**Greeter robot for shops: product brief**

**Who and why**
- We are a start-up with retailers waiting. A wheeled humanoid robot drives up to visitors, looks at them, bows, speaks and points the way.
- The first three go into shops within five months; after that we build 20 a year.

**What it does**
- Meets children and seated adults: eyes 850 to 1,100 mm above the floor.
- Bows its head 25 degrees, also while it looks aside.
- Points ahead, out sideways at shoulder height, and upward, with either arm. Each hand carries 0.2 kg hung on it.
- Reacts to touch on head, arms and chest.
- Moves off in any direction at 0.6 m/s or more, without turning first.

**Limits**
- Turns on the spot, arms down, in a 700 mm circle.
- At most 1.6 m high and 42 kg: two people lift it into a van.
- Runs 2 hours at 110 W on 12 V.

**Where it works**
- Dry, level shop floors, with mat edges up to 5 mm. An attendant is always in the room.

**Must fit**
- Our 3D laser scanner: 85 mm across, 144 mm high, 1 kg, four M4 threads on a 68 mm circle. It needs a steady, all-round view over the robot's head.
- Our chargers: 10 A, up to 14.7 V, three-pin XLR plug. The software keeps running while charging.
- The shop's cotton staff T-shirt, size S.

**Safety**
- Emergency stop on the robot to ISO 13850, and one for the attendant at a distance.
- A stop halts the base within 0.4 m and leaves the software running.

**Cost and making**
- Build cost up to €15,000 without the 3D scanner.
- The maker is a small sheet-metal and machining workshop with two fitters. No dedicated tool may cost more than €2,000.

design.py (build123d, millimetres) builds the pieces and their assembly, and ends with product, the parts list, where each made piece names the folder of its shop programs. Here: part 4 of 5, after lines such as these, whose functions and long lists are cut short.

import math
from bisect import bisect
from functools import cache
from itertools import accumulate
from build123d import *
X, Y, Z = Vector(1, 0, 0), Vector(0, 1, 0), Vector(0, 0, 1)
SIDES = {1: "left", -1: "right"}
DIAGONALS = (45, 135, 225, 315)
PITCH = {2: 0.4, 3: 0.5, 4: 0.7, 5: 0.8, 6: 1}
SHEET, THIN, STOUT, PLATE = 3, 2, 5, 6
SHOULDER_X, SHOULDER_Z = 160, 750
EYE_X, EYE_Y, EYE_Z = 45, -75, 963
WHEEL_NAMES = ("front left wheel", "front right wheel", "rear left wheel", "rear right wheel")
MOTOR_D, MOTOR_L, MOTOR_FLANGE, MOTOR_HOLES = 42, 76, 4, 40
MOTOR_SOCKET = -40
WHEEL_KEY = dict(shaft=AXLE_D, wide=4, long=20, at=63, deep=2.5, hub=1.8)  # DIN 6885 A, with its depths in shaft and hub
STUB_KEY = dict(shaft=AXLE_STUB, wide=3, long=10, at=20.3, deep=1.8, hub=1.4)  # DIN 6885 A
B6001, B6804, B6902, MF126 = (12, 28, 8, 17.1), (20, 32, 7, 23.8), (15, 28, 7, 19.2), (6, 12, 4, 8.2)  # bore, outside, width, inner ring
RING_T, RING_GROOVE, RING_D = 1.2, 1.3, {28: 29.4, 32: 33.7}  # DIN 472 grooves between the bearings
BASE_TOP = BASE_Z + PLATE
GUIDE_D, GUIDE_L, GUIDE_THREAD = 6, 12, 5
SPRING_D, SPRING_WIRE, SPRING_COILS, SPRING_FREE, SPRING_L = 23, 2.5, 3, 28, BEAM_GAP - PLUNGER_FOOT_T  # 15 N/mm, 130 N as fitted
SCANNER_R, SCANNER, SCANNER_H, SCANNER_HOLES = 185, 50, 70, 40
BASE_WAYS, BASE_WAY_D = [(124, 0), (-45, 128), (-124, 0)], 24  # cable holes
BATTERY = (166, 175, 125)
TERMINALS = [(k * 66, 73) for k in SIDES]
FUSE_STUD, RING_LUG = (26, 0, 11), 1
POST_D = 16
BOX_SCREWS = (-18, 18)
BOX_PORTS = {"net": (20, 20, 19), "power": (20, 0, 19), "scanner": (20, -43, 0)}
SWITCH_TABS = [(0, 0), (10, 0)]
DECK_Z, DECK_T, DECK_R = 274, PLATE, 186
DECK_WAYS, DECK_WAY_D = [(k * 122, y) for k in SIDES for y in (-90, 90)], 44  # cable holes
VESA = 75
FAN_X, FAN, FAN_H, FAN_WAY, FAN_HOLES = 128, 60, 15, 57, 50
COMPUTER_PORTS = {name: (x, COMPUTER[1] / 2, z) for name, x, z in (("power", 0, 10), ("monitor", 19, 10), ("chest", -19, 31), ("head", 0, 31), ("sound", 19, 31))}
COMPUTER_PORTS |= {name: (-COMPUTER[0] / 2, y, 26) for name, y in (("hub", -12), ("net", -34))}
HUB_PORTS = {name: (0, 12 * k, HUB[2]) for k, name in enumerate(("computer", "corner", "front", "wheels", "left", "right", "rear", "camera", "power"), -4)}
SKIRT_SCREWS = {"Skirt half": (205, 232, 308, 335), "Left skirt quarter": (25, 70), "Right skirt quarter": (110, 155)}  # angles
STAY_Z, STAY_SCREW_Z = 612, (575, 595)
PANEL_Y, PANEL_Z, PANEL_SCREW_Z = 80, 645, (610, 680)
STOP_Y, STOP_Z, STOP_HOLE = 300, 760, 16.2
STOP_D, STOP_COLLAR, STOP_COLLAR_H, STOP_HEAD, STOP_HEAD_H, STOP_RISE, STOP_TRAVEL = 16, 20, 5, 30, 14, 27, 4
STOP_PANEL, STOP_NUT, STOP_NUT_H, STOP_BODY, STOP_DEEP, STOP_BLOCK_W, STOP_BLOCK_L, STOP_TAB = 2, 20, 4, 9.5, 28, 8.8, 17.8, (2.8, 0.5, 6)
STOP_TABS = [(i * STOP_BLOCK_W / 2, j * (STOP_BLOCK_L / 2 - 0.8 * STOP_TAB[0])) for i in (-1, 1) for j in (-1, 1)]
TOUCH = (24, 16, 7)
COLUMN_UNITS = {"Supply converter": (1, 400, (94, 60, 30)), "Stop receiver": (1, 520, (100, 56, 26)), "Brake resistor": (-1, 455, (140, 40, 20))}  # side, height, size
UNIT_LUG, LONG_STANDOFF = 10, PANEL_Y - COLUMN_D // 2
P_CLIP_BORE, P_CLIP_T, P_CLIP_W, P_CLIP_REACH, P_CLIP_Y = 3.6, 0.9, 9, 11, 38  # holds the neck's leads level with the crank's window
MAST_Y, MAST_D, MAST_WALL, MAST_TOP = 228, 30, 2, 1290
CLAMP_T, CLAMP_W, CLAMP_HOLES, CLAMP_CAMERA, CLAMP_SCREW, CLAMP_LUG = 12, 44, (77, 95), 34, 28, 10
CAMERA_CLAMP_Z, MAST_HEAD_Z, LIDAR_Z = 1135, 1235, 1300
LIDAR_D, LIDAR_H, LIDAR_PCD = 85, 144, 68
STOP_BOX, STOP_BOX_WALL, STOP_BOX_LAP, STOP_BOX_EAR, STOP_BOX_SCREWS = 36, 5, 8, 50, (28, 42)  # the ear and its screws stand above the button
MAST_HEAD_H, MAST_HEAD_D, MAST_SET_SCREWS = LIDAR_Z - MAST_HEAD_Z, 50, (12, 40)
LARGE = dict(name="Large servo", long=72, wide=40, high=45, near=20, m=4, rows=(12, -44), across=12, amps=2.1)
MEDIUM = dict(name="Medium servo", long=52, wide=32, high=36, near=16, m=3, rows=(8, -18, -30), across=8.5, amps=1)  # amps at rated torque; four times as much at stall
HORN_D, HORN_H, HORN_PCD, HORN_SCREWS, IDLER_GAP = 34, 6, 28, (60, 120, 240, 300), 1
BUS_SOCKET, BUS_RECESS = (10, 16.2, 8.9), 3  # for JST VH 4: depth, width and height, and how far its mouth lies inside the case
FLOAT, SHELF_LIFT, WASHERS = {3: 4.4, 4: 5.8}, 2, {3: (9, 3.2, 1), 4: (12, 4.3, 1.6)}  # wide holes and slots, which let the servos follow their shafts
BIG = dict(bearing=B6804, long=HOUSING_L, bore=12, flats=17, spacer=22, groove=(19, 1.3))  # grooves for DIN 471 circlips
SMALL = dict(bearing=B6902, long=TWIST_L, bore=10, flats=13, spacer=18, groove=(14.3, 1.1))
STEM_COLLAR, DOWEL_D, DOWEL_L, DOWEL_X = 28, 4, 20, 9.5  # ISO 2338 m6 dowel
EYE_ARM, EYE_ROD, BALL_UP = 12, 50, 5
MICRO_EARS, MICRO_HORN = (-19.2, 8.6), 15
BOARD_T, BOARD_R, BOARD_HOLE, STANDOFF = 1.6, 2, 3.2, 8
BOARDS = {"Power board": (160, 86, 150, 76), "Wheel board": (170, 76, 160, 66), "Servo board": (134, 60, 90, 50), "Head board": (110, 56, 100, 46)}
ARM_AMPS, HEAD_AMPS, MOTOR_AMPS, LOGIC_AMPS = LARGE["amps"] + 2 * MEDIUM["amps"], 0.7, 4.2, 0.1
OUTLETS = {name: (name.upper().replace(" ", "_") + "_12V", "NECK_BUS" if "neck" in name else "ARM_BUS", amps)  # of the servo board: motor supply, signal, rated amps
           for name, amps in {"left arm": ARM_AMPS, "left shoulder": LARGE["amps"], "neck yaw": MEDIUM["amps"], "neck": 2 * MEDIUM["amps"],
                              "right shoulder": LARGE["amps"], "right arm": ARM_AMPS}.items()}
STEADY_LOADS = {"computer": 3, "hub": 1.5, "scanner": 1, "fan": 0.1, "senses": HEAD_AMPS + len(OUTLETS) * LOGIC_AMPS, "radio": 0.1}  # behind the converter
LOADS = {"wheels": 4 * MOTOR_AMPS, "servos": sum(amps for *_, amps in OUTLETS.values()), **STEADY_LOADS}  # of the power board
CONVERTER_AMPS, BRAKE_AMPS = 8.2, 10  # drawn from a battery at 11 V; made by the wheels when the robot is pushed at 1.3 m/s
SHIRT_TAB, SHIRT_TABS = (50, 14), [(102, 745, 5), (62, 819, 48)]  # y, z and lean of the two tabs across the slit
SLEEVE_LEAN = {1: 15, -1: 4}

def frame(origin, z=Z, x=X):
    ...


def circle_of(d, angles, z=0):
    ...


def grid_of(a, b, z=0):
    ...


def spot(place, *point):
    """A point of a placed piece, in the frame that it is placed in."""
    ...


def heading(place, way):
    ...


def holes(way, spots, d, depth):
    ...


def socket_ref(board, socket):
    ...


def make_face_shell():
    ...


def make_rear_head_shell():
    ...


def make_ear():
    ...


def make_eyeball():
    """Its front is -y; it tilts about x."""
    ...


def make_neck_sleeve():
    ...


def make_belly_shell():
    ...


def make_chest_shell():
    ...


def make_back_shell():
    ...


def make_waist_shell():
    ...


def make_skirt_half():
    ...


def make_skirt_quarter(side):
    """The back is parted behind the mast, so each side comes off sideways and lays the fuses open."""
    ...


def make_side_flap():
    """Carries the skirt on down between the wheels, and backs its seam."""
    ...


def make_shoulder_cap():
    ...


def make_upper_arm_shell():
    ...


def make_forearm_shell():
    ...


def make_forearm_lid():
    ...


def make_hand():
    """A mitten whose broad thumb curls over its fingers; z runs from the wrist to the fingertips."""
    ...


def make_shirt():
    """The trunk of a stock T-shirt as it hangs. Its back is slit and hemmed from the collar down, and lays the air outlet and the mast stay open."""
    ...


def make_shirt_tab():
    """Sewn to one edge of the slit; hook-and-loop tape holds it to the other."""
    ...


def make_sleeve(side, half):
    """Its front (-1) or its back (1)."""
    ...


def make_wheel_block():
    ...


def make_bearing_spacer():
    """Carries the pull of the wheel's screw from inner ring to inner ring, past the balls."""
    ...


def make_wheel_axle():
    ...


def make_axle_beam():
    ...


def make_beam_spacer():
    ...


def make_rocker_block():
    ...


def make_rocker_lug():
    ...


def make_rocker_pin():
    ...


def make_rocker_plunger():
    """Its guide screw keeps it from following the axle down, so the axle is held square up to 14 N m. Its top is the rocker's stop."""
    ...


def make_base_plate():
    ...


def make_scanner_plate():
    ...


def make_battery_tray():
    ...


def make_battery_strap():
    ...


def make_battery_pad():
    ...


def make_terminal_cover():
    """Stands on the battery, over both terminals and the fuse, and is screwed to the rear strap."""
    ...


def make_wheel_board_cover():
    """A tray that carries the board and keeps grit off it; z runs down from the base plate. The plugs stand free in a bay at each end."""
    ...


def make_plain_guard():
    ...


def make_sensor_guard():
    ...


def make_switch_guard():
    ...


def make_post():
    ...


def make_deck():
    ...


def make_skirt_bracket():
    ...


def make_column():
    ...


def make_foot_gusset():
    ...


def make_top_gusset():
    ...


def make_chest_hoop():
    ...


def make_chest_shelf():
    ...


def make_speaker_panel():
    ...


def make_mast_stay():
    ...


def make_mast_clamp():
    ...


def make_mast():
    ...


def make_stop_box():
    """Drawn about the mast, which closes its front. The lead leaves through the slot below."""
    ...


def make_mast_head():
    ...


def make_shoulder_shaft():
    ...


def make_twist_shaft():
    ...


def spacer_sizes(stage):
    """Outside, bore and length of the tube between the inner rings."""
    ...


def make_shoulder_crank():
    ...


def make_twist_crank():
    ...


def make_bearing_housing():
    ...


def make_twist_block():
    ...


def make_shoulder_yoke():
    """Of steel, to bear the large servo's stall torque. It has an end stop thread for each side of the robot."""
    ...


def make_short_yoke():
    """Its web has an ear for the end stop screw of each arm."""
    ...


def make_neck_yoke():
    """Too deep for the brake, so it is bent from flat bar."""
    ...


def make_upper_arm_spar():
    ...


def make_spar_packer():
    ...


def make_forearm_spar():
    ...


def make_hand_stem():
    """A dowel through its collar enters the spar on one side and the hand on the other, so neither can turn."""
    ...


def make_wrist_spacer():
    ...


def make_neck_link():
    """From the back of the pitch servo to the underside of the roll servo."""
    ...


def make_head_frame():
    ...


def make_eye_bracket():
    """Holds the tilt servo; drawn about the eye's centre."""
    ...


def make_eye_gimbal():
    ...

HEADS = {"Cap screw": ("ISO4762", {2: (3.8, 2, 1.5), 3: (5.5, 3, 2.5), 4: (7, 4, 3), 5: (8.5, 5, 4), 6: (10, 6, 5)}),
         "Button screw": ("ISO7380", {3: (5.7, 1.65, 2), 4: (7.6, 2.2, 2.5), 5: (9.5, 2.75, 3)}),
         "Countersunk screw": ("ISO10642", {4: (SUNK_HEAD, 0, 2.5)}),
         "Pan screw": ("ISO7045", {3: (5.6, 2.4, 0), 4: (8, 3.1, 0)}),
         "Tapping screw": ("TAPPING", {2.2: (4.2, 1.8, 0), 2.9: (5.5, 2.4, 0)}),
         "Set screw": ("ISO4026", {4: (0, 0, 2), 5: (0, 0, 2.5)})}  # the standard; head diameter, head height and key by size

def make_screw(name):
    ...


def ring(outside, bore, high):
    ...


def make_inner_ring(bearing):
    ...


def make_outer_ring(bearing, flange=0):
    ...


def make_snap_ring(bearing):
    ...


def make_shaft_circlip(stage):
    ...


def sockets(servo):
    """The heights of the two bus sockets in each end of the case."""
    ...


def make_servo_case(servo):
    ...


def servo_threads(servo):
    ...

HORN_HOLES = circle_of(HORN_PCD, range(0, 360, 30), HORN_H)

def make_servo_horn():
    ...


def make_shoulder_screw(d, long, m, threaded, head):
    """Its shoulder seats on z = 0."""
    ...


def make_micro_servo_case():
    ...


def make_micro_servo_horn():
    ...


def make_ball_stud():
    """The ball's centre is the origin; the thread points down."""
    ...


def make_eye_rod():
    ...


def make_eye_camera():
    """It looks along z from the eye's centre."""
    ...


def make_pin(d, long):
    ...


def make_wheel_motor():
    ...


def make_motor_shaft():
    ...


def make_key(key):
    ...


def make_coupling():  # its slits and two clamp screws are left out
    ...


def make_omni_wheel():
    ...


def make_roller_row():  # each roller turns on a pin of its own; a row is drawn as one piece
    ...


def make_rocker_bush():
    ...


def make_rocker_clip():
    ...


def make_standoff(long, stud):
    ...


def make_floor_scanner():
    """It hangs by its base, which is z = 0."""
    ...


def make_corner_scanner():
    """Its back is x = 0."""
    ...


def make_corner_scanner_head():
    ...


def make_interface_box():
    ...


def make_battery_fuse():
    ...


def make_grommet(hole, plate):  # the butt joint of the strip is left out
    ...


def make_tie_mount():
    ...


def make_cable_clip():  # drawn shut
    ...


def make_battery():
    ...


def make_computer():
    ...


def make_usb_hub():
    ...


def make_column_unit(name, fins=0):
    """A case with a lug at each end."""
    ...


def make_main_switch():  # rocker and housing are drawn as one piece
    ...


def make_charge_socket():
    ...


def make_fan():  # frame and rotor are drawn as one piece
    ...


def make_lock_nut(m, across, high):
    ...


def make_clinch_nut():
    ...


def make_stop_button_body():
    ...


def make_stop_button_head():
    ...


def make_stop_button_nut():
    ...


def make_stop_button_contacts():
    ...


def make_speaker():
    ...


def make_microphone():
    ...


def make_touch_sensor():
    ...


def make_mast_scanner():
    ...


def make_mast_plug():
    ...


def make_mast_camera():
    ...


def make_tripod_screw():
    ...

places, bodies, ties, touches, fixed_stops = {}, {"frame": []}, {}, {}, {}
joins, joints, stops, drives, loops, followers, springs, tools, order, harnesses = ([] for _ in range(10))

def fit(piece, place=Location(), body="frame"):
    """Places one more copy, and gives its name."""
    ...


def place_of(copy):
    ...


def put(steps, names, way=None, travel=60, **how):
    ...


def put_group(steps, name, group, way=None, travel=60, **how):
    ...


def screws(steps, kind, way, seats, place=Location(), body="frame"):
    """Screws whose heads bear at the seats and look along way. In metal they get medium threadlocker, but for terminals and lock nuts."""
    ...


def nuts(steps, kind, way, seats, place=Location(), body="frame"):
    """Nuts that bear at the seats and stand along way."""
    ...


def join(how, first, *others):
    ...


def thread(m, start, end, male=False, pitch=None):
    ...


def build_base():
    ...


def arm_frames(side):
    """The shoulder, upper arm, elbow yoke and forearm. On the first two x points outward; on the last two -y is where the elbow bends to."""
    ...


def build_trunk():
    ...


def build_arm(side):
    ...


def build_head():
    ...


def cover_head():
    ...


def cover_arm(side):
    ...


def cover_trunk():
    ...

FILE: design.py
def build_mast():
    put(order, fit("Mast clamp", Pos(0, MAST_Y, STAY_Z + SHEET)), Y)
    screws(order, "Cap screw M6x25", Z, [(0, MAST_Y - y, STAY_Z + SHEET + CLAMP_T) for y in CLAMP_HOLES])
    nuts(order, "Lock nut M6", -Z, [(0, MAST_Y - y, STAY_Z) for y in CLAMP_HOLES])
    steps = []
    mast = put(steps, fit("Mast", Pos(0, MAST_Y, 0)))
    join("press", mast, put(steps, fit("Mast plug", Pos(0, MAST_Y, BASE_TOP)), -Z, 20))
    put_group(order, "mast", steps, Z, 540)
    put(order, fit("Mast clamp", Pos(0, MAST_Y, CAMERA_CLAMP_Z)), Z, 180)
    for k, place in enumerate(places["Mast clamp"], 1):
        screws(order, "Cap screw M4x20", X, [(CLAMP_LUG, CLAMP_SCREW, CLAMP_T / 2)], place)
        join("clamp", f"Mast clamp-{k}", mast)
    put(order, fit("Mast camera", Pos(0, MAST_Y - CLAMP_CAMERA, CAMERA_CLAMP_Z + CLAMP_T)), -Y)
    put(order, fit("Tripod screw", frame((0, MAST_Y - CLAMP_CAMERA, CAMERA_CLAMP_Z), -Z)), -Z, 30)
    steps, stop = [], frame((0, STOP_Y, STOP_Z), Y)
    put(steps, fit("Stop box", Pos(0, MAST_Y, STOP_Z)))
    put(steps, [fit("Stop button body", stop), fit("Stop button head", stop, "stop button")], Y)
    joints.append({"name": "stop button", "type": "slide", "on": "frame", "moves": "stop button", "at": spot(stop, 0, 0, STOP_RISE), "axis": -Y, "range": [0, STOP_TRAVEL]})
    put(steps, fit("Stop button nut", stop * Pos(0, 0, STOP_PANEL - SHEET)), -Y, 80)
    put(steps, fit("Stop button contacts", stop), -Y, 80)
    put_group(order, "stop box", steps, Y)
    screws(order, "Button screw M3x8", Y, [(0, MAST_Y + MAST_D / 2 + STOUT, STOP_Z + z) for z in STOP_BOX_SCREWS])
    steps, top = [], Pos(0, MAST_Y, MAST_HEAD_Z)
    put(steps, fit("Mast head", top))
    put(steps, fit("Mast scanner", Pos(0, MAST_Y, LIDAR_Z)), Z)
    screws(steps, "Cap screw M4x12", -Z, circle_of(LIDAR_PCD, DIAGONALS, MAST_HEAD_H - PLATE), top)
    put_group(order, "mast head", steps, Z, 80)
    screws(order, "Set screw M5x10", Y, [(0, MAST_D / 2 + 10, z) for z in MAST_SET_SCREWS], top)


def dress():
    """The shirt goes on from the front like a smock, over the outstretched arms; its open collar passes round the neck, and two tabs shut it."""
    shirt, sleeves = fit("Shirt"), []
    for k, name in SIDES.items():
        about = Rot(0, 0, 90 - 90 * k) * Pos(0, 0, SHOULDER_Z) * Rot(-k * SLEEVE_LEAN[k], 0, 0)
        sleeves += [fit(f"{name.title()} sleeve {half}", about, f"{name} upper arm") for half in ("front", "back")]
        join("sew", *sleeves[-2:])
    put(order, [shirt, *sleeves], -Y, 520)
    closures = put(order, [fit("Shirt tab", Pos(0, y, z) * Rot(lean - 90, 0, 0)) for y, z, lean in SHIRT_TABS], Y, 20)
    join("sew", shirt, *sleeves, *closures)
    join("rests", shirt, "Chest shell-1", "Back shell-1", "Skirt half-1")


# Rails. VBAT: battery 12 V 28 Ah, 40 A terminal fuse. A 10 A charger feeds it through the XLR socket and a 15 A fuse, with up to 14.7 V.
#   DRIVES, for the motors alone, through the 40 A relays K1 and K2 in series, precharged before K1 closes:
#     WHEELS, fused 25 A (17 A rated, 32 A for seconds): the wheel board's four 8 A drivers.
#     SERVOS, fused 20 A (15 A rated): the servo board's six outlets, with resettable fuses of 5 A for an arm and 3 A for the others.
#       Each bus servo has its own driver and sensor, and passes the four-wire bus on: shoulder pitch > shoulder and chest touch sensors;
#       roll > twist > elbow, with the arm's touch sensors; yaw; neck pitch > roll > head board.
#       Elbows and neck are open to fingers, so their servos' current limits are set to the rated torque, and the shoulders' to 5 N m.
#       In a bow of 25 degrees the controller holds the head's roll within 10, and in a full bow it keeps the chin off the shoulders.
#   +12V, fused 10 A, through the main switch: the power board's controller, which reports the battery's volts to the computer, has it shut down
#     at 11 V and drops relay K3 at 10.8 V. Behind K3 the converter makes STEADY, 12 V 10 A (7 A rated), which a stop or a charger leaves on:
#     COMPUTER, fused 5 A.
#     SENSORS, fused 4 A: the 3D scanner's box and the USB hub, which feeds the planar scanners, the mast camera, and the wheel board's
#       controller, inertial sensor and Hall sensors. That controller reads all twelve Hall lines, so it counts each wheel with its sign.
#     SENSES, fused 3 A: the servo board's controller and speaker amplifier, and on the bus's second wire the servos' own controllers, the touch
#       sensors and the head board (5 V 2 A for eye servos, eye cameras and microphones).
#     CONTROL, fused 2 A: the fan, the stop receiver, and the coils of K1 and K2, each through a contact of the receiver and one of the stop button.
# The stop button, the attendant's radio stop, a lost radio link or the inhibit pin of a charger's plug drops both relays. K2 at rest lays the
# brake resistor across DRIVES, so the motors brake through their drivers' diodes: about 0.3 m from 0.7 m/s, while the arms sink against their
# gearing. Pushed at 1.3 m/s, the robot puts 38 W into it. The controller closes the relays again only on a start command, and only if it
# finds both open and the resistor whole. There is no parking brake: the robot is for level floors.
# The wheel controller holds the base to 0.7 m/s and 1 m/s2; the robot would tip at 2.9 m/s2, or if its wheels were blocked at 0.8 m/s.

CUT = {  # the free lengths of each harness, from hold to hold
    "rear left wheel motor": [60], "rear right wheel motor": [60], "front left wheel motor": [60], "front right wheel motor": [60],
    "battery": [115, 300], "main switch": [310], "charger": [155, 120], "wheel supply": [240, 125], "computer supply": [160, 48], "battery monitor": [190],
    "fan": [60, 145], "hub supply": [155], "scanner supply": [60, 130], "network": [190, 185], "hub data": [130],
    "rear scanner": [240, 210], "right scanner": [155, 245], "front scanner": [120, 230, 220], "corner scanner": [245], "left data": [140, 150, 270, 92, 125, 115],
    "mast scanner": [288, 341, 222, 271, 123], "mast camera": [125, 341, 221, 241, 463], "stop button": [325, 236, 198, 100],
    "converter": [165], "brake": [180], "radio stop": [190, 110],
    "column power": [165, 100, 105, 80, 190, 85], "column data": [105, 115, 100, 105, 100, 160], "speaker": [85, 100], "neck yaw": [130],
    "left shoulder": [95], "left shoulder touch": [100], "left chest touch": [130], "right shoulder": [125], "right shoulder touch": [100], "right chest touch": [95],
    "left arm": [95, 112, 85, 38], "left twist": [65], "left elbow": [39, 231, 49], "left upper arm touch": [65], "left forearm touch": [70],
    "right arm": [95, 112, 84, 38], "right twist": [65], "right elbow": [39, 241, 49], "right upper arm touch": [65], "right forearm touch": [70],
    "neck": [152, 120, 180, 292, 178, 60, 115], "neck roll": [75], "head bus": [125], "crown touch": [140], "left head touch": [125], "right head touch": [125],
    "left tilt": [90], "left pan": [100], "right tilt": [60], "right pan": [150], "left camera": [124], "left microphone": [60], "right camera": [124], "right microphone": [60]}

POWER, WHEEL, SERVO, HEAD = BOARDS
USB_COLOURS, FINE_USB = ("red", "white", "green", "black"), "black screened high-flex USB robot cable"
THREADED = {"fitted_in_place": True}  # the contacts go into the housing once the lead is through its hollow shaft


def on_board(board, socket):
    return {"board": f"{board}-1", "ref": socket_ref(board, socket), "keyed": "label"}


def plug(copy, by, at, out, row=None, **more):
    """At, out and row are in the piece's own frame."""
    place = place_of(copy)
    return {"on": copy, "by": by, "at": spot(place, *at), "out": heading(place, out), **({"row": heading(place, row)} if row else {}), "keyed": "label", **more}


def tabs(copy, spots, z):
    return {str(k): spot(place_of(copy), *p, z) for k, p in enumerate(spots, 1)}


def on_servo(joint, end, k):
    """Socket k in the near (1) or far (-1) end of the case."""
    copy = next(drive["by"][0] for drive in drives if drive["joint"] == joint)
    servo = LARGE if copy.startswith(LARGE["name"]) else MEDIUM
    return plug(copy, "JST VH 4", (servo["near"] - servo["long"] * (end < 0) - end * BUS_RECESS, 0, sockets(servo)[k]), X * end, Y)


def on_touch(name):
    return plug(touches[name], "JST XH 3", (TOUCH[0] / 2, 0, TOUCH[2] / 2), X, Y)


def on_scanner(n):
    return plug(f"Floor scanner-{n}", "lead", (-SCANNER / 2, 0, -16), -X)


def on_unit(name):
    """Its leads leave the lower end of the case, toward the back."""
    side, _, (long, wide, high) = COLUMN_UNITS[name]
    return plug(f"{name}-1", "lead", (2 * UNIT_LUG - long / 2, -side * wide / 2, high / 2), -Y * side, X)


def on_hub(port, by="USB-A"):
    return plug("USB hub-1", by, HUB_PORTS[port], Z, X)


def on_computer(port, by):
    return plug("Computer-1", by, COMPUTER_PORTS[port], *((-X, Y) if port in ("hub", "net") else (Y, X)))


def round_bar(copy, d, angle, z):
    """A tie round an upright post or the mast."""
    name, foot = f"{copy} {angle} {z}", place_of(copy).position
    ties[name] = {"tie": copy, "at": Vector(foot.X, foot.Y) + circle_of(d + 6, [angle], z)[0], "along": Z}
    return name


def wires(nets, size, colours, amps, first="a", second="b", pin=1):
    return [[net, f"{first}.{k}", f"{second}.{k}", f"AWG{size} {colour} silicone", amps if colour in ("black", "red", "orange") or size < 22 else 0.01]
            for k, (net, colour) in enumerate(zip(nets, colours), pin)]


def pair(net, size, amps, *ends):
    return wires(("GND", net), size, ("black", "red"), amps, *ends)


def bus(outlet, size=22, amps=None):
    """Ground, logic supply, signal and motor supply, in fine-stranded PTFE wire; the size is that of the first and the last."""
    supply, signal, most = OUTLETS[outlet]
    logic, motor = LOGIC_AMPS + HEAD_AMPS * (outlet == "neck"), amps or most
    cores = (("GND", size, "black", motor + logic), ("SENSES", 22, "orange", logic), (signal, 22, "yellow", 0.01), (supply, size, "red", motor))
    return [[net, f"a.{k}", f"b.{k}", f"AWG{gauge} {colour} PTFE flex", current] for k, (net, gauge, colour, current) in enumerate(cores, 1)]


def sensor_bus(outlet, size=22, amps=0.01):
    """The bus without its motor supply."""
    return wires(("GND", "SENSES", OUTLETS[outlet][1]), size, ("black", "orange", "yellow"), amps)


def usb_nets(name, supply):
    return supply, f"{name}_DM", f"{name}_DP", "GND"


def usb_cable(first="a", second="b", nets=(), kind="black USB cable", d=3.2):
    cores = [[net, str(k), str(k), colour, 0.01] for k, (net, colour) in enumerate(zip(nets, USB_COLOURS), 1)]
    return {"kind": kind, "d": d, "from": first, "to": second, **({"cores": cores} if nets else {"amps": 0.6})}


def loom(name, after, ends, runs, *leads, cover=None):
    """Runs name ends and ties, with points between; each stretch gets its length from the cut list."""
    lengths, laid = iter(CUT.get(name, ())), []
    for run in runs:
        via = [item for stop in run[:-1] for item in ((stop, next(lengths, 0)) if isinstance(stop, str) else (Vector(stop),))] + [run[-1]]
        laid.append({"via": via, "cover": cover} if cover else via)
    harnesses.append({"name": name, "after": after, "ends": ends, "runs": laid,
                      "holds": {stop: ties[stop] for run in runs for stop in run if isinstance(stop, str) and stop not in ends},
                      "wires": [wire for group in leads if isinstance(group, list) for wire in group], "cables": [cable for cable in leads if isinstance(cable, dict)]})


def lead(name, after, first, way, second, *leads, cover=None):
    loom(name, after, {"a": first, "b": second}, [["a", *way, "b"]], *leads, cover=cover)


def wire_base():
    for n, place in enumerate(places["Wheel motor"], 1):
        wheel = next(drive["joint"] for drive in drives if drive["by"][0] == f"Wheel motor-{n}")
        k, (i, j) = WHEEL_NAMES.index(wheel) + 1, (math.copysign(1, v) for v in tuple(place.position)[:2])
        lead(f"{wheel} motor", "@wheel board", on_board(WHEEL, wheel), [(i * 82, j * 17, 70), (i * 82, j * 10, 56)],
             plug(f"Wheel motor-{n}", "Micro-Fit 2x4", (MOTOR_D / 2 + 2, 0, MOTOR_SOCKET), X, Z),
             wires([f"{phase}{k}" for phase in "UVW"], 20, ("yellow", "green", "blue"), 4),
             wires(["+5V", *(f"H{phase}{k}" for phase in "ABC"), "GND"], 26, ("red", "white", "grey", "violet", "black"), 0.02, pin=4))
    loom("battery", "Battery fuse-1", {"a": on_board(POWER, "battery") | {"after": "@deck"}, "plus": plug("Battery fuse-1", "ring M5", FUSE_STUD, Y, Z),
                                       "minus": plug("Battery-1", "ring M5", (*TERMINALS[1], BATTERY[2] + 2), Y, Z)},
         [["a", (116, 96, 292), (124, 98, 276), (120, 108, 258), (102, 112, 256), "plus"],
          ["a", (120, 96, 295), (131, 97, 276), (126, 106, 244), (95, 112, 236), (0, 112, 240), (-56, 108, 247), "minus"]],
         [["GND", "a.1", "minus.1", "AWG10 black silicone", sum(LOADS.values())], ["VBAT", "a.2", "plus.1", "AWG10 red silicone", sum(LOADS.values())]])
    lead("main switch", "@deck", on_board(POWER, "switch"), [(54, 130, 326), (100, 88, 320), (112, 80, 278), (110, 96, 222), (60, 104, 205), (40, 110, 180)],
         plug("Main switch-1", "spade 6.3", (5, 0, -20), -Z, X, pins=tabs("Main switch-1", SWITCH_TABS, -20)),
         wires(("+12V", "MAIN"), 16, ("orange", "red"), CONVERTER_AMPS), cover="twisted")
    lead("charger", "@deck", on_board(POWER, "charger"), [(112, 124, 296), (134, 104, 296), (139, 90, 278), round_bar("Post-4", POST_D, 90, 215), (104, 92, 192), (70, 100, 186)],
         plug("Charge socket-1", "solder", (0, 0, -19), -Z, X, pitch=4), wires(("CHARGER", "GND"), 18, ("red", "black"), 10), wires(["INHIBIT"], 22, ["blue"], 0.01, pin=3))
    lead("wheel supply", "@deck", on_board(POWER, "wheels"),
         [(-78, 106, 342), (-102, 94, 330), (-108, 88, 278), round_bar("Post-2", POST_D, 300, 190), (-125, 6, 135), (-124, 3, 115), (-116, 0, 99)],
         on_board(WHEEL, "supply"), pair("WHEELS", 14, LOADS["wheels"]))
    lead("computer supply", "@deck", on_board(POWER, "computer"), [(-55, 124, 326), (-26, 110, 326), (-10, 66, 314), "deck middle"], on_computer("power", "barrel"),
         pair("COMPUTER", 20, LOADS["computer"]))
    lead("battery monitor", "@deck", on_board(POWER, "usb"), [(16, 134, 320), (14, 90, 322), (16, 45, 300)], on_computer("monitor", "USB-A"),
         usb_cable(nets=usb_nets("USB", "VBUS")))
    lead("fan", "@deck", on_board(POWER, "fan"), [(68, 144, 312), (82, 141, 298), "left deck", (130, 118, 288), (152, 90, 288), (148, 52, 290)],
         plug("Fan-1", "lead", (18, FAN / 2, FAN_H / 2), Y, X), pair("CONTROL", 26, LOADS["fan"]), cover="twisted")
    lead("hub supply", "@deck", on_board(POWER, "hub"), [(-80, 128, 322), (-96, 108, 348), (-100, 66, 356)], on_hub("power", "barrel"), pair("SENSORS", 22, LOADS["hub"]))
    lead("scanner supply", "@deck", on_board(POWER, "scanner"), [(-68, 144, 312), (-82, 141, 298), "right deck", (-110, 118, 290), (-116, 104, 278)],
         plug("Interface box-1", "barrel", BOX_PORTS["power"], Z), pair("SENSORS", 22, LOADS["scanner"]))
    lead("network", "@deck", plug("Interface box-1", "RJ45", BOX_PORTS["net"], Z, Y), [(-136, 94, 275), (-141, 70, 300), "deck edge", (-146, -70, 300), (-126, -122, 306)],
         on_computer("net", "RJ45"), {"kind": "Cat6", "d": 3.8, "from": "a", "to": "b"})
    lead("hub data", "@deck", on_computer("hub", "USB-A"), [(-102, -104, 318), (-96, -84, 352), (-104, -58, 350)], on_hub("computer", "USB-B"), usb_cable())
    scanners = {"rear": [(-14, 140, 94), (-38, 132, 98), (-45, 128, 116), (-60, 112, 160), round_bar("Post-2", POST_D, 60, 215), (-124, 80, 278), (-124, 62, 345), (-112, 32, 348)],
                "right": [(-141, 0, 94), (-131, 1, 115), round_bar("Post-2", POST_D, 180, 205), (-132, 78, 278), (-132, 56, 352), (-113, 20, 352)],
                "front": [(-10, -136, 97), (-44, -122, 103), "under front", (-116, -50, 100), (-126, -18, 98), (-128, -6, 115), round_bar("Post-1", POST_D, 180, 215),
                          (-128, -80, 278), (-128, -62, 345), (-112, -32, 348)]}
    for n, (name, way) in enumerate(scanners.items(), 2):
        lead(f"{name} scanner", "@deck", on_scanner(n), way, on_hub(name), usb_cable())
    lead("corner scanner", "@deck", plug("Corner scanner-1", "lead", (15, 0, 19), Z), [(-124, -96, 278), (-124, -76, 345), (-112, -44, 348)], on_hub("corner"), usb_cable())
    # The left side's data leads cross over the deck, clear of the battery's way out
    loom("left data", "Mast stay-1", {"a": on_scanner(1), "b": on_hub("left"), "c": on_board(WHEEL, "usb"), "d": on_hub("wheels")},
         [["a", (138, 0, 95), (127, -2, 115), (126, -22, 155), post := round_bar("Post-3", POST_D, 90, 195)], ["c", (110, 0, 100), (121, -2, 115), (123, -22, 155), post],
          [post, (136, -30, 222), (143, -48, 246), (130, -80, 277), (116, -80, 322), (84, -46, 360), "left front", "right front"],
          ["right front", (-80, -26, 374), (-104, -4, 368), "b"], ["right front", (-82, -34, 370), (-105, -17, 364), "d"]],
         usb_cable(), usb_cable("c", "d", usb_nets("USB", "VBUS")))


def wire_mast():
    def down(angle, *heights):
        return [round_bar("Mast-1", MAST_D, angle, z) for z in heights]

    lead("mast scanner", "@mast head", plug("Mast scanner-1", "lead", (-LIDAR_D / 2, 0, 14), -X),
         [(-75, MAST_Y, 1280), (-45, MAST_Y, 1170), *down(180, 1060, 720), (-28, MAST_Y, STAY_Z), *down(180, 500, 230), (-34, 208, 168)],
         plug("Interface box-1", "M12 8", BOX_PORTS["scanner"], -Y), {"kind": "black Cat6", "d": 5.5, "from": "a", "to": "b", "amps": 1})
    lead("mast camera", "@mast head", plug("Mast camera-1", "lead", (23, 0, 12), X),
         [(42, 200, 1140), *down(0, 1060, 720), (27, MAST_Y, STAY_Z), *down(0, 500, 260), (20, 222, 190), (8, 202, 163),
          (-30, 178, 185), (-90, 130, 240), (-112, 96, 258), (-116, 84, 285), (-116, 70, 345), (-110, 44, 348)],
         on_hub("camera"), usb_cable())
    # Over the deck's edge, under the skirt's hem and up the mast
    lead("stop button", "@mast head", on_board(POWER, "stop"),
         [(-23, 150, 320), (-25, 168, 332), (-25, 186, 312), (-24, 193, 282), (-8, 193, 245), (16, 192, 205), (28, 212, 173), (24, 234, 200),
          *down(45, 245, 480), (20, 248, 621), *down(45, 675), (5, 247, 715), (0, 250, 741)],
         plug("Stop button contacts-1", "solder", (0, 0, -33), -Z, Y, pins=tabs("Stop button contacts-1", STOP_TABS, -33)),
         wires(("RADIO_A", "STOP_A", "RADIO_B", "STOP_B"), 22, ("orange", "white", "grey", "brown"), 0.1))


def wire_trunk():
    after = "@speaker panel"
    lead("converter", after, on_board(POWER, "converter"), [(12, 112, 340), (50, 84, 368)], on_unit("Supply converter"),
         wires(("STEADY", "GND"), 16, ("yellow", "black"), sum(STEADY_LOADS.values())), wires(("GND", "AWAKE"), 16, ("black", "red"), CONVERTER_AMPS, pin=3))
    lead("brake", after, on_board(POWER, "brake"), [(-16, 110, 350), (-50, 70, 395)], on_unit("Brake resistor"), wires(("GND", "BRAKE"), 16, ("white", "white"), BRAKE_AMPS))
    lead("radio stop", after, on_board(POWER, "radio"), [(10, 146, 325), (30, 100, 350), (44, 46, 378), "column back", (52, 42, 440), (72, 52, 476)], on_unit("Stop receiver"),
         wires(("GND", "CONTROL", "CONTROL", "RADIO_A", "CONTROL", "RADIO_B"), 22, ("black", "red", "orange", "white", "grey", "brown"), LOADS["radio"]))
    loom("column power", after, {"a": on_board(POWER, "servos"), "b": on_board(SERVO, "supply"), "c": on_board(POWER, "senses"), "d": on_board(SERVO, "senses")},
         [["a", (-36, 100, 346), (14, 45, 355), "left foot"], ["left foot", "left column", (25, 36, 540), "left stay"],
          ["left stay", (31, 62, 606), (26, 74, 626), "b"],
          ["c", (-10, 140, 332), (20, 40, 362), "left foot"], ["left stay", (42, 58, 606), (55, 64, 626), "d"]],
         pair("SERVOS", 14, LOADS["servos"]), pair("SENSES", 22, LOADS["senses"], "c", "d"))
    ends = {"a": on_computer("chest", "USB-A"), "b": on_board(SERVO, "usb"), "e": on_computer("sound", "jack"), "f": on_board(SERVO, "sound")}
    loom("column data", after, ends,
         [*([end, (x, 12, 330), "right foot"] for end, x in zip("ae", (-19, 14))), ["right foot", "right column", (-25, 36, 540), "right stay"],
          *(["right stay", (x, 62, 606), (x / 2 + tip / 2, 76, 624), (tip, 64, 630), end] for end, x, tip in zip("bf", (-26, -38), (-4, -33)))],
         usb_cable("a", "b", usb_nets("USB", "VBUS")),
         {"kind": "2x0.14 screened cable", "d": 2.8, "from": "e", "to": "f", "cores": [["LINE_RETURN", "1", "1", "black", 0.01], ["LINE", "2", "2", "white", 0.01]]})
    lead("speaker", after, on_board(SERVO, "speaker"), [(-68, 60, 647), (-74, 38, 646), "column side", (-58, -52, PANEL_Z)], plug("Speaker-1", "solder", (-20, 0, 20), -X, Y, pitch=6),
         wires(("SPEAKER_A", "SPEAKER_B"), 24, ("red", "black"), 0.4), cover="twisted")
    lead("neck yaw", after, on_board(SERVO, "neck yaw"), [(21, 64, 690), (23, 66, 725), (6, 52, 750)], on_servo("neck yaw", 1, 1), bus("neck yaw"))
    for k, name in SIDES.items():
        outlet, joint = f"{name} shoulder", f"{name} shoulder pitch"
        lead(outlet, after, on_board(SERVO, outlet), [(k * 31, 66, 690), (k * 28, 70, 735)], on_servo(joint, -k, 0), bus(outlet))
        lead(f"{outlet} touch", after, on_servo(joint, -k, 1), [(k * 60, 48 + k * 16, 760), (k * 82, 46, 784), (k * 92, 28, 796)], on_touch(outlet), sensor_bus(outlet))
        lead(f"{name} chest touch", after, on_servo(joint, k, 0), [(k * 27, -68, 742), (k * 30, -82, 700)], on_touch(f"{name} chest"), sensor_bus(outlet))

def wire_arm(side):
    name = SIDES[side]
    outlet, roll, twist, bend, after = f"{name} arm", f"{name} shoulder roll", f"{name} arm twist", f"{name} elbow", f"@{name} forearm"
    shoulder, upper, elbow, fore = ((lambda *points, place=place: [spot(place, *p) for p in points]) for place in arm_frames(side))
    # The lead enters the crank's window square to the axis and takes the pitch as twist in the shaft; between two more ties a loop rolls with the arm
    chest = [(side * 64, 68, 690), (side * 74, 68, 728), f"{name} shelf", *((side * x, y, z) for x, y, z in ((76.5, 22, 741), (77, 8, 747), (86, 0, SHOULDER_Z)))]
    lead(outlet, after, on_board(SERVO, outlet),
         [*chest, *shoulder((-46, -1, 0), (-37, 5, -4), (-32, 15, -4)), f"{name} yoke", *shoulder((-26, 19.5, 21), (-10, 19, 30)), *upper((14, 15, 28), (18, 6, 27), (12, -2, 26.5)),
          f"{name} shoulder top", *upper((-10, -7, 28), (-10, -15, 32), (-3, -18, 33))],
         on_servo(roll, 1, 0) | THREADED, bus(outlet, 20), cover="braid")
    lead(f"{name} twist", after, on_servo(roll, -1, 0), upper((-3, -22, -61), (-10, -30, -66), (-9, -35, -80), (-2, -30, -89)), on_servo(twist, 1, 1), bus(outlet, amps=2 * MEDIUM["amps"]))
    lead(bend, after, on_servo(twist, 1, 0), [*upper((3, -29, -71), (11, -30, -79)), f"{name} spar", *upper((11, -25, -107), (4, -9, -111), (0, 0, -119)),
                                               *elbow((0, 0, 34), (-2, 12, 27)), *fore((-7, 20, 18), (-17.5, 21.5, -12)), f"{name} forearm", *fore((-17, 11, -64), (-13.5, 0, -54))],
         on_servo(bend, -1, 0) | THREADED, bus(outlet, amps=MEDIUM["amps"]), cover="braid")
    lead(f"{name} upper arm touch", after, on_servo(roll, -1, 1), upper((2, 19, -59), (14, 29, -57), (26, 24, -58), (26.5, 12, -66)), on_touch(f"{name} upper arm"), sensor_bus(outlet))
    lead(f"{name} forearm touch", after, on_servo(bend, -1, 1), fore((7, 3, -58), (10, 2, -74), (13, -8, -72), (12, -13, -58), (3, -19, -54)),
         on_touch(f"{name} forearm"), sensor_bus(outlet))


def wire_head():
    ends = {"a": on_board(SERVO, "neck"), "b": on_servo("neck pitch", -1, 0) | THREADED, "c": on_computer("head", "USB-A"), "d": on_board(HEAD, "usb") | THREADED}
    loom("neck", "@head", ends,
         [["a", (-14, 70, 690), (-24, 76, 724), (-12, 77, 754), (-2, 66, 775), "neck root"],
          ["c", (-4, 2, 328), (-18, 0, 370), "head foot", "head column", (-22, 8, 665), (-24, 34, 700), (-29, 66, 706), (-26, 80, 726), (-12, 79, 756), (-2, 66, 776), "neck root"],
          ["neck root", (0, 12, 779), (0, 0, 790), (0, 0, 825), (0, -20, 858), "throat"],
          ["throat", (-6, -21, 920), (-12, -10, 931), "b"], ["throat", (1, -19, 922), (0, -6, 945), (0, 2, 972), (0, 16, 978), "d"]],
         bus("neck"), usb_cable("c", "d", usb_nets("HEAD", "HEAD_VBUS"), FINE_USB, 1.8))
    lead("neck roll", "@head", on_servo("neck pitch", -1, 1), [(13, 2, 928), (24, 8, 920), (31, 24, 909), (29, 36, 908)], on_servo("neck roll", 1, 0),
         bus("neck", amps=MEDIUM["amps"]))
    lead("head bus", "@head", on_servo("neck roll", 1, 1), [(32, 60, 909), (37, 76, 922), (34, 87, 946), (32, 82, 974), (32, 70, 977)], on_board(HEAD, "bus"),
         sensor_bus("neck", amps=HEAD_AMPS))
    eye_servos = {"left tilt": [(68, 6, 970), (40, 10, 988), (26, 17, 988)], "left pan": [(16, 3, 937), (7, 1, 945), (8, 6, 982), (12, 16, 988)],
                  "right tilt": [(-13, 4, 968), (-13, 8, 984), (-13, 16, 988)], "right pan": [(-60, 3, 937), (-18, 2, 938), (-7, 1, 946), (-10, 0, 955), (-22, 6, 980), (-24, 16, 988)]}
    for n, (name, way) in enumerate(eye_servos.items(), 1):
        lead(name, "Head board-1", plug(f"Micro servo case-{n}", "lead", (MICRO_EARS[0] + 2.5, 0, -12), -X, Y), way, on_board(HEAD, name),
             wires(("GND", "+5V", name.upper().replace(" ", "_")), 28, ("black", "red", "orange"), 0.3), cover="bonded")
    for n, (k, name) in enumerate(SIDES.items(), 1):
        lead(f"{name} camera", "Head board-1", plug(f"Eye camera-{n}", "lead", (0, 0, 12), -Z, X), [(k * EYE_X, -50, EYE_Z), (k * 44, -14, EYE_Z), (k * 40, 4, 973), (k * 38, 16, 976)],
             on_board(HEAD, f"{name} camera"), usb_cable(nets=usb_nets(name.upper(), "+5V"), kind=FINE_USB, d=1.8))
        lead(f"{name} microphone", "Head board-1", plug(f"Microphone-{n}", "lead", (0, 0, 2), Z, X), [(k * 65, 18, 992), (k * 52, 32, 978)], on_board(HEAD, f"{name} microphone"),
             pair(f"{name.upper()}_MIC", 28, 0.01), cover="twisted")
        lead(f"{name} head touch", "@face", on_touch(f"{name} head"), [(k * 55, 38, 1044), (k * 50, 54, 1005)], on_board(HEAD, f"{name} touch"), sensor_bus("neck", 24))
    lead("crown touch", "@face", on_touch("crown"), [(-5, 40, 1058), (-25, 64, 1010)], on_board(HEAD, "crown touch"), sensor_bus("neck", 24))


def wire_up():
    wire_base()
    wire_mast()
    wire_trunk()
    for side in SIDES:
        wire_arm(side)
    wire_head()


# ---------------------------------------------------------------- the list of pieces

WHITE, GREEN, DARK, BLACK, BRIGHT = "white paint", "#7fa82c paint", "#23252b plastic", "#1b1c1f paint", "aluminium"
MADE = [("PA12", WHITE, ["Face shell", "Rear head shell", "Eyeball", "Neck sleeve", "Chest shell", "Back shell", "Belly shell", "Shoulder cap", "Upper arm shell",
                         "Forearm shell", "Forearm lid", "Hand"]),
        ("PA12", GREEN, ["Ear", "Waist shell"]),
        ("PA12", "white plastic", ["Eye gimbal", "Eye bracket"]),
        ("PA12", "black plastic", ["Terminal cover", "Wheel board cover"]),
        ("PA12", "#f2c300 paint", ["Stop box"]),
        ("ABS", DARK, [*SKIRT_SCREWS, "Side flap"]),
        ("aluminium 6061-T6", BLACK, ["Base plate", "Axle beam", "Wheel block", "Beam spacer", "Rocker block", "Rocker lug", "Post", "Mast", "Mast clamp", "Mast head"]),
        ("aluminium 6061-T6", BRIGHT, ["Deck", "Column", "Bearing housing", "Twist block", "Hand stem"]),
        ("aluminium 5052-H32", BLACK, ["Plain guard", "Sensor guard", "Switch guard", "Battery tray", "Battery strap", "Mast stay"]),
        ("aluminium 5052-H32", BRIGHT, ["Scanner plate", "Skirt bracket", "Foot gusset", "Top gusset", "Chest hoop", "Chest shelf", "Speaker panel",
                                        "Short yoke", "Neck yoke", "Upper arm spar", "Spar packer", "Forearm spar", "Neck link", "Head frame"]),
        ("steel C45", "blackened steel", ["Wheel axle", "Bearing spacer", "Rocker pin", "Shoulder shaft", "Twist shaft", "Shoulder crank", "Twist crank",
                                          "Shoulder spacer", "Twist spacer"]),
        ("spring steel", "blackened steel", ["Rocker spring"]),
        ("structural steel S355", "blackened steel", ["Shoulder yoke"]),
        ("brass C360", "brass", ["Rocker plunger"]),
        ("acetal (POM)", "black plastic", ["Wrist spacer"]),
        ("foam", "black rubber", ["Battery pad"]),
        ("FR4", "green plastic", list(BOARDS))]


def unit(name, material, finish, grams, threads=(), **more):
    return {"bought": name, "material": material, "finish": finish, "grams": grams, **({"threads": list(threads)} if threads else {}), **more}


def blind(m, spots, way, depth):
    return [thread(m, p, Vector(p) + way * depth) for p in spots]


def bought_pieces():
    large = "bus servo 12 V, 32 N m and 8.4 A at stall, 400:1 metal gears, absolute sensor, separate logic supply"
    medium = "bus servo 12 V, 11 N m and 4 A at stall, 300:1 metal gears, absolute sensor, separate logic supply"
    micro, motor = "micro servo 5 V, 0.18 N m stall, with 12 mm horn", "brushless planetary gear motor 42 mm, 12 V 50 W, 26:1, Hall encoder, keyed 8 mm shaft"
    wheel, link, corner = "omni wheel 116 mm, two rows of 10 rollers, 12 mm keyed bore", "ball link rod 50 mm with two M2 ball studs", "planar laser scanner 4 m, USB 5 V 2.5 W"
    stop = "emergency stop button 16 mm, 30 mm head, twist release, 2 NC"
    horn = blind(3, HORN_HOLES, -Z, HORN_H - 0.5)
    pieces = {
        "Large servo case": unit(large, "aluminium", BLACK, 420, servo_threads(LARGE)),
        "Large servo horn": unit(large, "steel", "steel", 35, horn),
        "Medium servo case": unit(medium, "aluminium", BLACK, 130, servo_threads(MEDIUM)),
        "Medium servo horn": unit(medium, "aluminium", BRIGHT, 14, horn),
        "Micro servo case": unit(micro, "PA6-GF30", "black plastic", 12),
        "Micro servo horn": unit(micro, "acetal (POM)", "white plastic", 1),
        "Eye rod": unit(link, "PA6", "black plastic", 1),
        "Ball stud": unit(link, "steel", "steel", 0.7, [thread(2, (0, 0, -BALL_UP), (0, 0, -BALL_UP - 4), True, -PITCH[2])]),
        "Eye pin": {"bought": "ISO2338 3x8"},
        "Wrist dowel": {"bought": f"ISO2338 {DOWEL_D}x{DOWEL_L}"},
        "Eye camera": unit("USB camera module 5 V 0.6 W with 28 mm lens bezel", "PC", "#101014 plastic", 6),
        "Gimbal screw": unit("shoulder screw 3 x 8, M2", "steel", "steel", 0.7, [thread(2, (0, 0, 0), (0, 0, -3), True)]),
        "Idler screw": unit("shoulder screw 6 x 5, M4, low head", "steel", "steel", 2.5, [thread(4, (0, 0, 0), (0, 0, -6), True)]),
        "Idler bearing outer": unit("flanged ball bearing MF126ZZ", "steel", "steel", 1.3),
        "Idler bearing inner": unit("flanged ball bearing MF126ZZ", "steel", "steel", 0.6),
        "Wheel motor": unit(motor, "steel", "black paint", 560),
        "Wheel motor shaft": unit(motor, "steel", "steel", 10),
        "Coupling": unit("clamp shaft coupling 8 x 8 with 3 mm keyways, 25 x 22, 10 N m", "steel", "steel", 70),
        "Stub key": unit("parallel key DIN 6885 A 3 x 3 x 10", "steel", "steel", 0.7),
        "Key": unit("parallel key DIN 6885 A 4 x 4 x 20", "steel", "steel", 2.4),
        "Omni wheel": unit(wheel, "aluminium", BRIGHT, 480),
        "Omni wheel rollers": unit(wheel, "TPU", "black rubber", 55),
        "Wheel washer": unit("large washer ISO 7093 M5", "steel", "steel", 1.5),
        "Rocker bush": unit("flanged plain bush 8 x 10 x 10, flange 15, plastic", "acetal (POM)", "grey plastic", 0.6),
        "Rocker clip": {"bought": "DIN6799 6", "flexible": True},
        "Plunger screw": unit(f"shoulder screw {GUIDE_D} x {GUIDE_L}, M5", "steel", "steel", 5, [thread(5, (0, 0, 0), (0, 0, -GUIDE_THREAD), True)]),
        "Floor scanner": unit("planar laser scanner 10 m, USB 5 V 3 W", "PC", "black plastic", 130, blind(3, [(k * SCANNER_HOLES / 2, k * SCANNER_HOLES / 2, 0) for k in SIDES], -Z, 7)),
        "Corner scanner": unit(corner, "PC", "#c4c4c8 plastic", 125, blind(3, [(0, y, 0) for y in BOX_SCREWS], X, 7)),
        "Corner scanner head": unit(corner, "PC", "black plastic", 35),
        "Interface box": unit("interface box of the 3D scanner, 12 V, Ethernet", "ABS", "#c4c4c8 plastic", 120, blind(3, [(0, y, 0) for y in BOX_SCREWS], X, 7)),
        "Mast scanner": unit("3D laser scanner, 32 beams, 12 V 12 W", "aluminium", BRIGHT, 1000, blind(4, circle_of(LIDAR_PCD, DIAGONALS), Z, 8)),
        "Mast camera": unit("wide-angle USB camera 5 V 2 W", "ABS", "black plastic", 110, [thread(6.35, (0, 0, 0), (0, 0, 9), pitch=1.27)]),
        "Mast plug": unit("ribbed plug for a 30 x 2 tube", "LDPE", "black plastic", 4),
        "Lock nut M4": {"bought": "ISO10511 M4"},
        "Lock nut M6": {"bought": "ISO7040 M6", "finish": "blackened steel"},
        "Clinch nut": {"bought": "CLINCH M4"},
        "Tripod screw": unit("socket screw 1/4-20 x 3/4", "steel", "blackened steel", 7, [thread(6.35, (0, 0, 0), (0, 0, -19), True, 1.27)]),
        "Battery": unit("sealed lead battery 12 V 28 Ah, for charging at 10 A", "ABS", "black plastic", 9000, blind(5, [(*p, BATTERY[2] + 2) for p in TERMINALS], -Z, 10)),
        "Battery fuse": unit("battery terminal fuse 40 A, M5", "PA6", "red plastic", 18, blind(5, [FUSE_STUD], -Z, 10)),
        "Tie mount": unit("self-adhesive cable tie mount 12.5 x 12.5", "PA6", "white plastic", 0.4),
        "Cable clip": unit(f"nylon P-clip for a {P_CLIP_BORE} mm bundle, M3", "PA6", "black plastic", 0.5),
        "Computer": unit("fanless computer 12 V 35 W with wireless network, VESA 75", "aluminium", BLACK, 1100, blind(4, grid_of(VESA, VESA), Z, 8)),
        "USB hub": unit("powered USB hub 12 V, 7 ports", "steel", "black paint", 180),
        "Supply converter": unit("buck-boost converter, 9 to 18 V in, 12 V 10 A out, 94% efficient, with leads", "aluminium", BRIGHT, 220),
        "Stop receiver": unit("radio stop receiver 12 V 1 W, two safety contacts that open on a stop or a lost link, sold with its hand transmitter", "ABS", "grey plastic", 90),
        "Brake resistor": unit("aluminium-housed brake resistor 0.39 ohm, rated 80 W, with leads", "aluminium", BRIGHT, 190),
        "Shirt tab": unit("hook-and-loop tab 50 x 14", "fabric", "#b01e42 fabric", 0.5),
        "Main switch": unit("rocker switch 31 x 25, cut-out 28.5 x 22, 1-pole, 16 A", "PA6", "black plastic", 14),
        "Charge socket": unit("XLR panel socket, female, D size, 3 pins, 16 A", "PA6", "black plastic", 20),
        "Fan": unit("axial fan 60 x 15, 12 V 1.2 W, 30 m3/h", "PA6-GF30", "black plastic", 40),
        "Stop button body": unit(stop, "PA6", "black plastic", 5, [thread(STOP_D, (0, 0, -STOP_BODY), (0, 0, -0.5), True, 1)]),
        "Stop button head": unit(stop, "PA6", "red plastic", 6),
        "Stop button contacts": unit(stop, "PA6", "grey plastic", 5),
        "Stop button nut": unit(stop, "PA6", "grey plastic", 1.5, [thread(STOP_D, (0, 0, -5.9), (0, 0, -STOP_PANEL), pitch=1)]),
        "Speaker": unit("2 inch speech loudspeaker, 8 ohm 5 W", "steel", "black paint", 130),
        "Microphone": unit("electret microphone 6 mm in a rubber holder", "rubber", "black rubber", 1),
        "Touch sensor": unit("capacitive touch sensor for the servo bus, 12 V 5 mA, self-adhesive", "ABS", "black plastic", 4)}
    for piece, grams in (("Shirt", 110), *((f"{name.title()} sleeve {half}", 6) for name in SIDES.values() for half in ("front", "back"))):
        pieces[piece] = unit("cotton jersey T-shirt, size S", "fabric", "#b01e42 fabric", grams)
    for piece, hole, plate in (("Base grommet", BASE_WAY_D, PLATE), ("Deck grommet", DECK_WAY_D, DECK_T), ("Head grommet", BASE_WAY_D, SHEET)):
        pieces[piece] = unit(f"rubber grommet strip for a {plate} mm edge, cut to line a {hole} mm hole", "rubber EPDM", "black rubber", round(hole * plate / 150, 1))
    for piece, long in (("Board standoff", STANDOFF), ("Panel standoff", LONG_STANDOFF)):
        pieces[piece] = unit(f"male-female hexagon standoff M3 x {long} + 6", "brass", "brass", long / 5, [thread(3, (0, 0, 0), (0, 0, -6), True), *blind(3, [(0, 0, long)], -Z, 6.5)])
    pieces |= {f"Bearing {kind} {which}": {"bought": f"BEARING {kind}"} for kind in ("6001", "6804", "6902") for which in ("outer", "inner")}
    pieces |= {f"Washer M{m}": unit(f"heavy washer DIN 7349 M{m}", "steel", "steel", grams) for m, grams in zip(WASHERS, (0.4, 1.2))}
    for d, lugs in zip(RING_D, ("DIN 472", "with inverted lugs")):
        pieces[f"Snap ring {d}"] = unit(f"bore circlip {lugs} {d} x {RING_T}", "spring steel", "blackened steel", 1.8, flexible=True)
    for d in (B6804[0], B6902[0]):
        pieces[f"Shaft circlip {d}"] = unit(f"shaft circlip DIN 471 {d}", "spring steel", "blackened steel", 1, flexible=True)
    for piece in places:
        kind, _, size = piece.rpartition(" ")
        if kind in HEADS:
            pieces[piece] = {"bought": f"{HEADS[kind][0]} {size}", "finish": "blackened steel"}
    return pieces


def copies(piece, shape):
    return [place * shape for place in places[piece]]


def screw_copies(piece):
    return copies(piece, make_screw(piece))


def make_board(name):
    with BuildPart() as board:
        with BuildSketch():
            RectangleRounded(*BOARDS[name][:2], BOARD_R)
        extrude(amount=BOARD_T)
        holes(Z, grid_of(*BOARDS[name][2:]), BOARD_HOLE, BOARD_T)
    return board.part


if __name__ == "__main__":
    build_base()
    build_trunk()
    for side in SIDES:
        build_arm(side)
    build_head()
    cover_head()
    for side in SIDES:
        cover_arm(side)
    cover_trunk()
    build_mast()
    dress()
    wire_up()
    assembly = Compound(children=[
        *copies("Base plate", make_base_plate()),  # Base plate
        *copies("Base grommet", make_grommet(BASE_WAY_D, PLATE)),  # Base grommet
        *copies("Board standoff", make_standoff(STANDOFF, 6)),  # Board standoff
        *copies("Wheel board", make_board("Wheel board")),  # Wheel board
        *copies("Rocker lug", make_rocker_lug()),  # Rocker lug
        *copies("Rocker spring", ring(SPRING_D, SPRING_D - 2 * SPRING_WIRE, SPRING_L)),  # Rocker spring
        *copies("Rocker plunger", make_rocker_plunger()),  # Rocker plunger
        *copies("Plunger screw", make_shoulder_screw(GUIDE_D, GUIDE_L, 5, GUIDE_THREAD, 4)),  # Plunger screw
        *copies("Axle beam", make_axle_beam()),  # Axle beam
        *copies("Rocker block", make_rocker_block()),  # Rocker block
        *copies("Rocker bush", make_rocker_bush()),  # Rocker bush
        *copies("Wheel block", make_wheel_block()),  # Wheel block
        *copies("Snap ring 28", make_snap_ring(B6001)),  # Snap ring 28
        *copies("Bearing 6001 outer", make_outer_ring(B6001)),  # Bearing 6001 outer
        *copies("Bearing 6001 inner", make_inner_ring(B6001)),  # Bearing 6001 inner
        *copies("Bearing spacer", make_bearing_spacer()),  # Bearing spacer
        *copies("Wheel axle", make_wheel_axle()),  # Wheel axle
        *copies("Coupling", make_coupling()),  # Coupling
        *copies("Wheel motor", make_wheel_motor()),  # Wheel motor
        *copies("Wheel motor shaft", make_motor_shaft()),  # Wheel motor shaft
        *copies("Key", make_key(WHEEL_KEY)),  # Key
        *copies("Stub key", make_key(STUB_KEY)),  # Stub key
        *copies("Omni wheel", make_omni_wheel()),  # Omni wheel
        *copies("Omni wheel rollers", make_roller_row()),  # Omni wheel rollers
        *copies("Wheel washer", ring(15, 5.3, 1.2)),  # Wheel washer
        *copies("Rocker pin", make_rocker_pin()),  # Rocker pin
        *copies("Rocker clip", make_rocker_clip()),  # Rocker clip
        *copies("Beam spacer", make_beam_spacer()),  # Beam spacer
        *copies("Scanner plate", make_scanner_plate()),  # Scanner plate
        *copies("Floor scanner", make_floor_scanner()),  # Floor scanner
        *copies("Battery tray", make_battery_tray()),  # Battery tray
        *copies("Battery", make_battery()),  # Battery
        *copies("Battery strap", make_battery_strap()),  # Battery strap
        *copies("Battery pad", make_battery_pad()),  # Battery pad
        *copies("Mast clamp", make_mast_clamp()),  # Mast clamp
        *copies("Plain guard", make_plain_guard()),  # Plain guard
        *copies("Sensor guard", make_sensor_guard()),  # Sensor guard
        *copies("Corner scanner", make_corner_scanner()),  # Corner scanner
        *copies("Corner scanner head", make_corner_scanner_head()),  # Corner scanner head
        *copies("Switch guard", make_switch_guard()),  # Switch guard
        *copies("Main switch", make_main_switch()),  # Main switch
        *copies("Charge socket", make_charge_socket()),  # Charge socket
        *copies("Terminal cover", make_terminal_cover()),  # Terminal cover
        *copies("Wheel board cover", make_wheel_board_cover()),  # Wheel board cover
        *copies("Fan", make_fan()),  # Fan
        *copies("Interface box", make_interface_box()),  # Interface box
        *copies("Battery fuse", make_battery_fuse()),  # Battery fuse
        *copies("Post", make_post()),  # Post
        *copies("Deck", make_deck()),  # Deck
        *copies("Deck grommet", make_grommet(DECK_WAY_D, DECK_T)),  # Deck grommet
        *copies("USB hub", make_usb_hub()),  # USB hub
        *copies("Tie mount", make_tie_mount()),  # Tie mount
        *copies("Skirt bracket", make_skirt_bracket()),  # Skirt bracket
        *copies("Clinch nut", make_clinch_nut()),  # Clinch nut
        *copies("Computer", make_computer()),  # Computer
        *copies("Power board", make_board("Power board")),  # Power board
        *copies("Chest hoop", make_chest_hoop()),  # Chest hoop
        *copies("Bearing housing", make_bearing_housing()),  # Bearing housing
        *copies("Snap ring 32", make_snap_ring(B6804)),  # Snap ring 32
        *copies("Bearing 6804 outer", make_outer_ring(B6804)),  # Bearing 6804 outer
        *copies("Bearing 6804 inner", make_inner_ring(B6804)),  # Bearing 6804 inner
        *copies("Shoulder shaft", make_shoulder_shaft()),  # Shoulder shaft
        *copies("Shoulder spacer", ring(*spacer_sizes(BIG))),  # Shoulder spacer
        *copies("Shaft circlip 20", make_shaft_circlip(BIG)),  # Shaft circlip 20
        *copies("Washer M3", ring(*WASHERS[3])),  # Washer M3
        *copies("Washer M4", ring(*WASHERS[4])),  # Washer M4
        *copies("Lock nut M4", make_lock_nut(4, 7, 3.2)),  # Lock nut M4
        *copies("Large servo case", make_servo_case(LARGE)),  # Large servo case
        *copies("Large servo horn", make_servo_horn()),  # Large servo horn
        *copies("Shoulder crank", make_shoulder_crank()),  # Shoulder crank
        *copies("Medium servo case", make_servo_case(MEDIUM)),  # Medium servo case
        *copies("Medium servo horn", make_servo_horn()),  # Medium servo horn
        *copies("Chest shelf", make_chest_shelf()),  # Chest shelf
        *copies("Stop box", make_stop_box()),  # Stop box
        *copies("Stop button body", make_stop_button_body()),  # Stop button body
        *copies("Stop button head", make_stop_button_head()),  # Stop button head
        *copies("Stop button nut", make_stop_button_nut()),  # Stop button nut
        *copies("Stop button contacts", make_stop_button_contacts()),  # Stop button contacts
        *copies("Touch sensor", make_touch_sensor()),  # Touch sensor
        *copies("Top gusset", make_top_gusset()),  # Top gusset
        *copies("Foot gusset", make_foot_gusset()),  # Foot gusset
        *copies("Column", make_column()),  # Column
        *copies("Supply converter", make_column_unit("Supply converter", fins=8)),  # Supply converter
        *copies("Stop receiver", make_column_unit("Stop receiver")),  # Stop receiver
        *copies("Brake resistor", make_column_unit("Brake resistor")),  # Brake resistor
        *copies("Servo board", make_board("Servo board")),  # Servo board
        *copies("Mast stay", make_mast_stay()),  # Mast stay
        *copies("Panel standoff", make_standoff(LONG_STANDOFF, 6)),  # Panel standoff
        *copies("Cable clip", make_cable_clip()),  # Cable clip
        *copies("Speaker panel", make_speaker_panel()),  # Speaker panel
        *copies("Speaker", make_speaker()),  # Speaker
        *copies("Shoulder yoke", make_shoulder_yoke()),  # Shoulder yoke
        *copies("Twist block", make_twist_block()),  # Twist block
        *copies("Twist spacer", ring(*spacer_sizes(SMALL))),  # Twist spacer
        *copies("Shaft circlip 15", make_shaft_circlip(SMALL)),  # Shaft circlip 15
        *copies("Bearing 6902 outer", make_outer_ring(B6902)),  # Bearing 6902 outer
        *copies("Bearing 6902 inner", make_inner_ring(B6902)),  # Bearing 6902 inner
        *copies("Twist shaft", make_twist_shaft()),  # Twist shaft
        *copies("Short yoke", make_short_yoke()),  # Short yoke
        *copies("Twist crank", make_twist_crank()),  # Twist crank
        *copies("Spar packer", make_spar_packer()),  # Spar packer
        *copies("Upper arm spar", make_upper_arm_spar()),  # Upper arm spar
        *copies("Idler bearing outer", make_outer_ring(MF126, 0.8)),  # Idler bearing outer
        *copies("Idler bearing inner", make_inner_ring(MF126)),  # Idler bearing inner
        *copies("Idler screw", make_shoulder_screw(6, 5, 4, 6, 2.5)),  # Idler screw
        *copies("Forearm spar", make_forearm_spar()),  # Forearm spar
        *copies("Hand stem", make_hand_stem()),  # Hand stem
        *copies("Wrist dowel", make_pin(DOWEL_D, DOWEL_L)),  # Wrist dowel
        *copies("Neck yoke", make_neck_yoke()),  # Neck yoke
        *copies("Neck sleeve", make_neck_sleeve()),  # Neck sleeve
        *copies("Head frame", make_head_frame()),  # Head frame
        *copies("Head grommet", make_grommet(BASE_WAY_D, SHEET)),  # Head grommet
        *copies("Neck link", make_neck_link()),  # Neck link
        *copies("Eye bracket", make_eye_bracket()),  # Eye bracket
        *copies("Micro servo case", make_micro_servo_case()),  # Micro servo case
        *copies("Micro servo horn", make_micro_servo_horn()),  # Micro servo horn
        *copies("Eye gimbal", make_eye_gimbal()),  # Eye gimbal
        *copies("Gimbal screw", make_shoulder_screw(3, 8, 2, 3, 2)),  # Gimbal screw
        *copies("Eyeball", make_eyeball()),  # Eyeball
        *copies("Eye pin", make_pin(3, 8)),  # Eye pin
        *copies("Eye camera", make_eye_camera()),  # Eye camera
        *copies("Eye rod", make_eye_rod()),  # Eye rod
        *copies("Ball stud", make_ball_stud()),  # Ball stud
        *copies("Microphone", make_microphone()),  # Microphone
        *copies("Head board", make_board("Head board")),  # Head board
        *copies("Face shell", make_face_shell()),  # Face shell
        *copies("Rear head shell", make_rear_head_shell()),  # Rear head shell
        *copies("Ear", make_ear()),  # Ear
        *copies("Shoulder cap", make_shoulder_cap()),  # Shoulder cap
        *copies("Upper arm shell", make_upper_arm_shell()),  # Upper arm shell
        *copies("Forearm shell", make_forearm_shell()),  # Forearm shell
        *copies("Forearm lid", make_forearm_lid()),  # Forearm lid
        *copies("Wrist spacer", make_wrist_spacer()),  # Wrist spacer
        *copies("Hand", make_hand()),  # Hand
        *copies("Skirt half", make_skirt_half()),  # Skirt half
        *copies("Left skirt quarter", make_skirt_quarter(1)),  # Left skirt quarter
        *copies("Right skirt quarter", make_skirt_quarter(-1)),  # Right skirt quarter
        *copies("Side flap", make_side_flap()),  # Side flap
        *copies("Waist shell", make_waist_shell()),  # Waist shell
        *copies("Belly shell", make_belly_shell()),  # Belly shell
        *copies("Chest shell", make_chest_shell()),  # Chest shell
        *copies("Back shell", make_back_shell()),  # Back shell
        *copies("Lock nut M6", make_lock_nut(6, 10, 5.2)),  # Lock nut M6
        *copies("Mast", make_mast()),  # Mast
        *copies("Mast plug", make_mast_plug()),  # Mast plug
        *copies("Mast camera", make_mast_camera()),  # Mast camera
        *copies("Tripod screw", make_tripod_screw()),  # Tripod screw
        *copies("Mast head", make_mast_head()),  # Mast head
        *copies("Mast scanner", make_mast_scanner()),  # Mast scanner
        *copies("Shirt", make_shirt()),  # Shirt
        *copies("Shirt tab", make_shirt_tab()),  # Shirt tab
        *copies("Left sleeve front", make_sleeve(1, -1)),  # Left sleeve front
        *copies("Left sleeve back", make_sleeve(1, 1)),  # Left sleeve back
        *copies("Right sleeve front", make_sleeve(-1, -1)),  # Right sleeve front
        *copies("Right sleeve back", make_sleeve(-1, 1)),  # Right sleeve back
        *screw_copies("Button screw M3x10"),  # Button screw M3x10
        *screw_copies("Button screw M3x12"),  # Button screw M3x12
        *screw_copies("Button screw M3x8"),  # Button screw M3x8
        *screw_copies("Button screw M4x10"),  # Button screw M4x10
        *screw_copies("Button screw M4x8"),  # Button screw M4x8
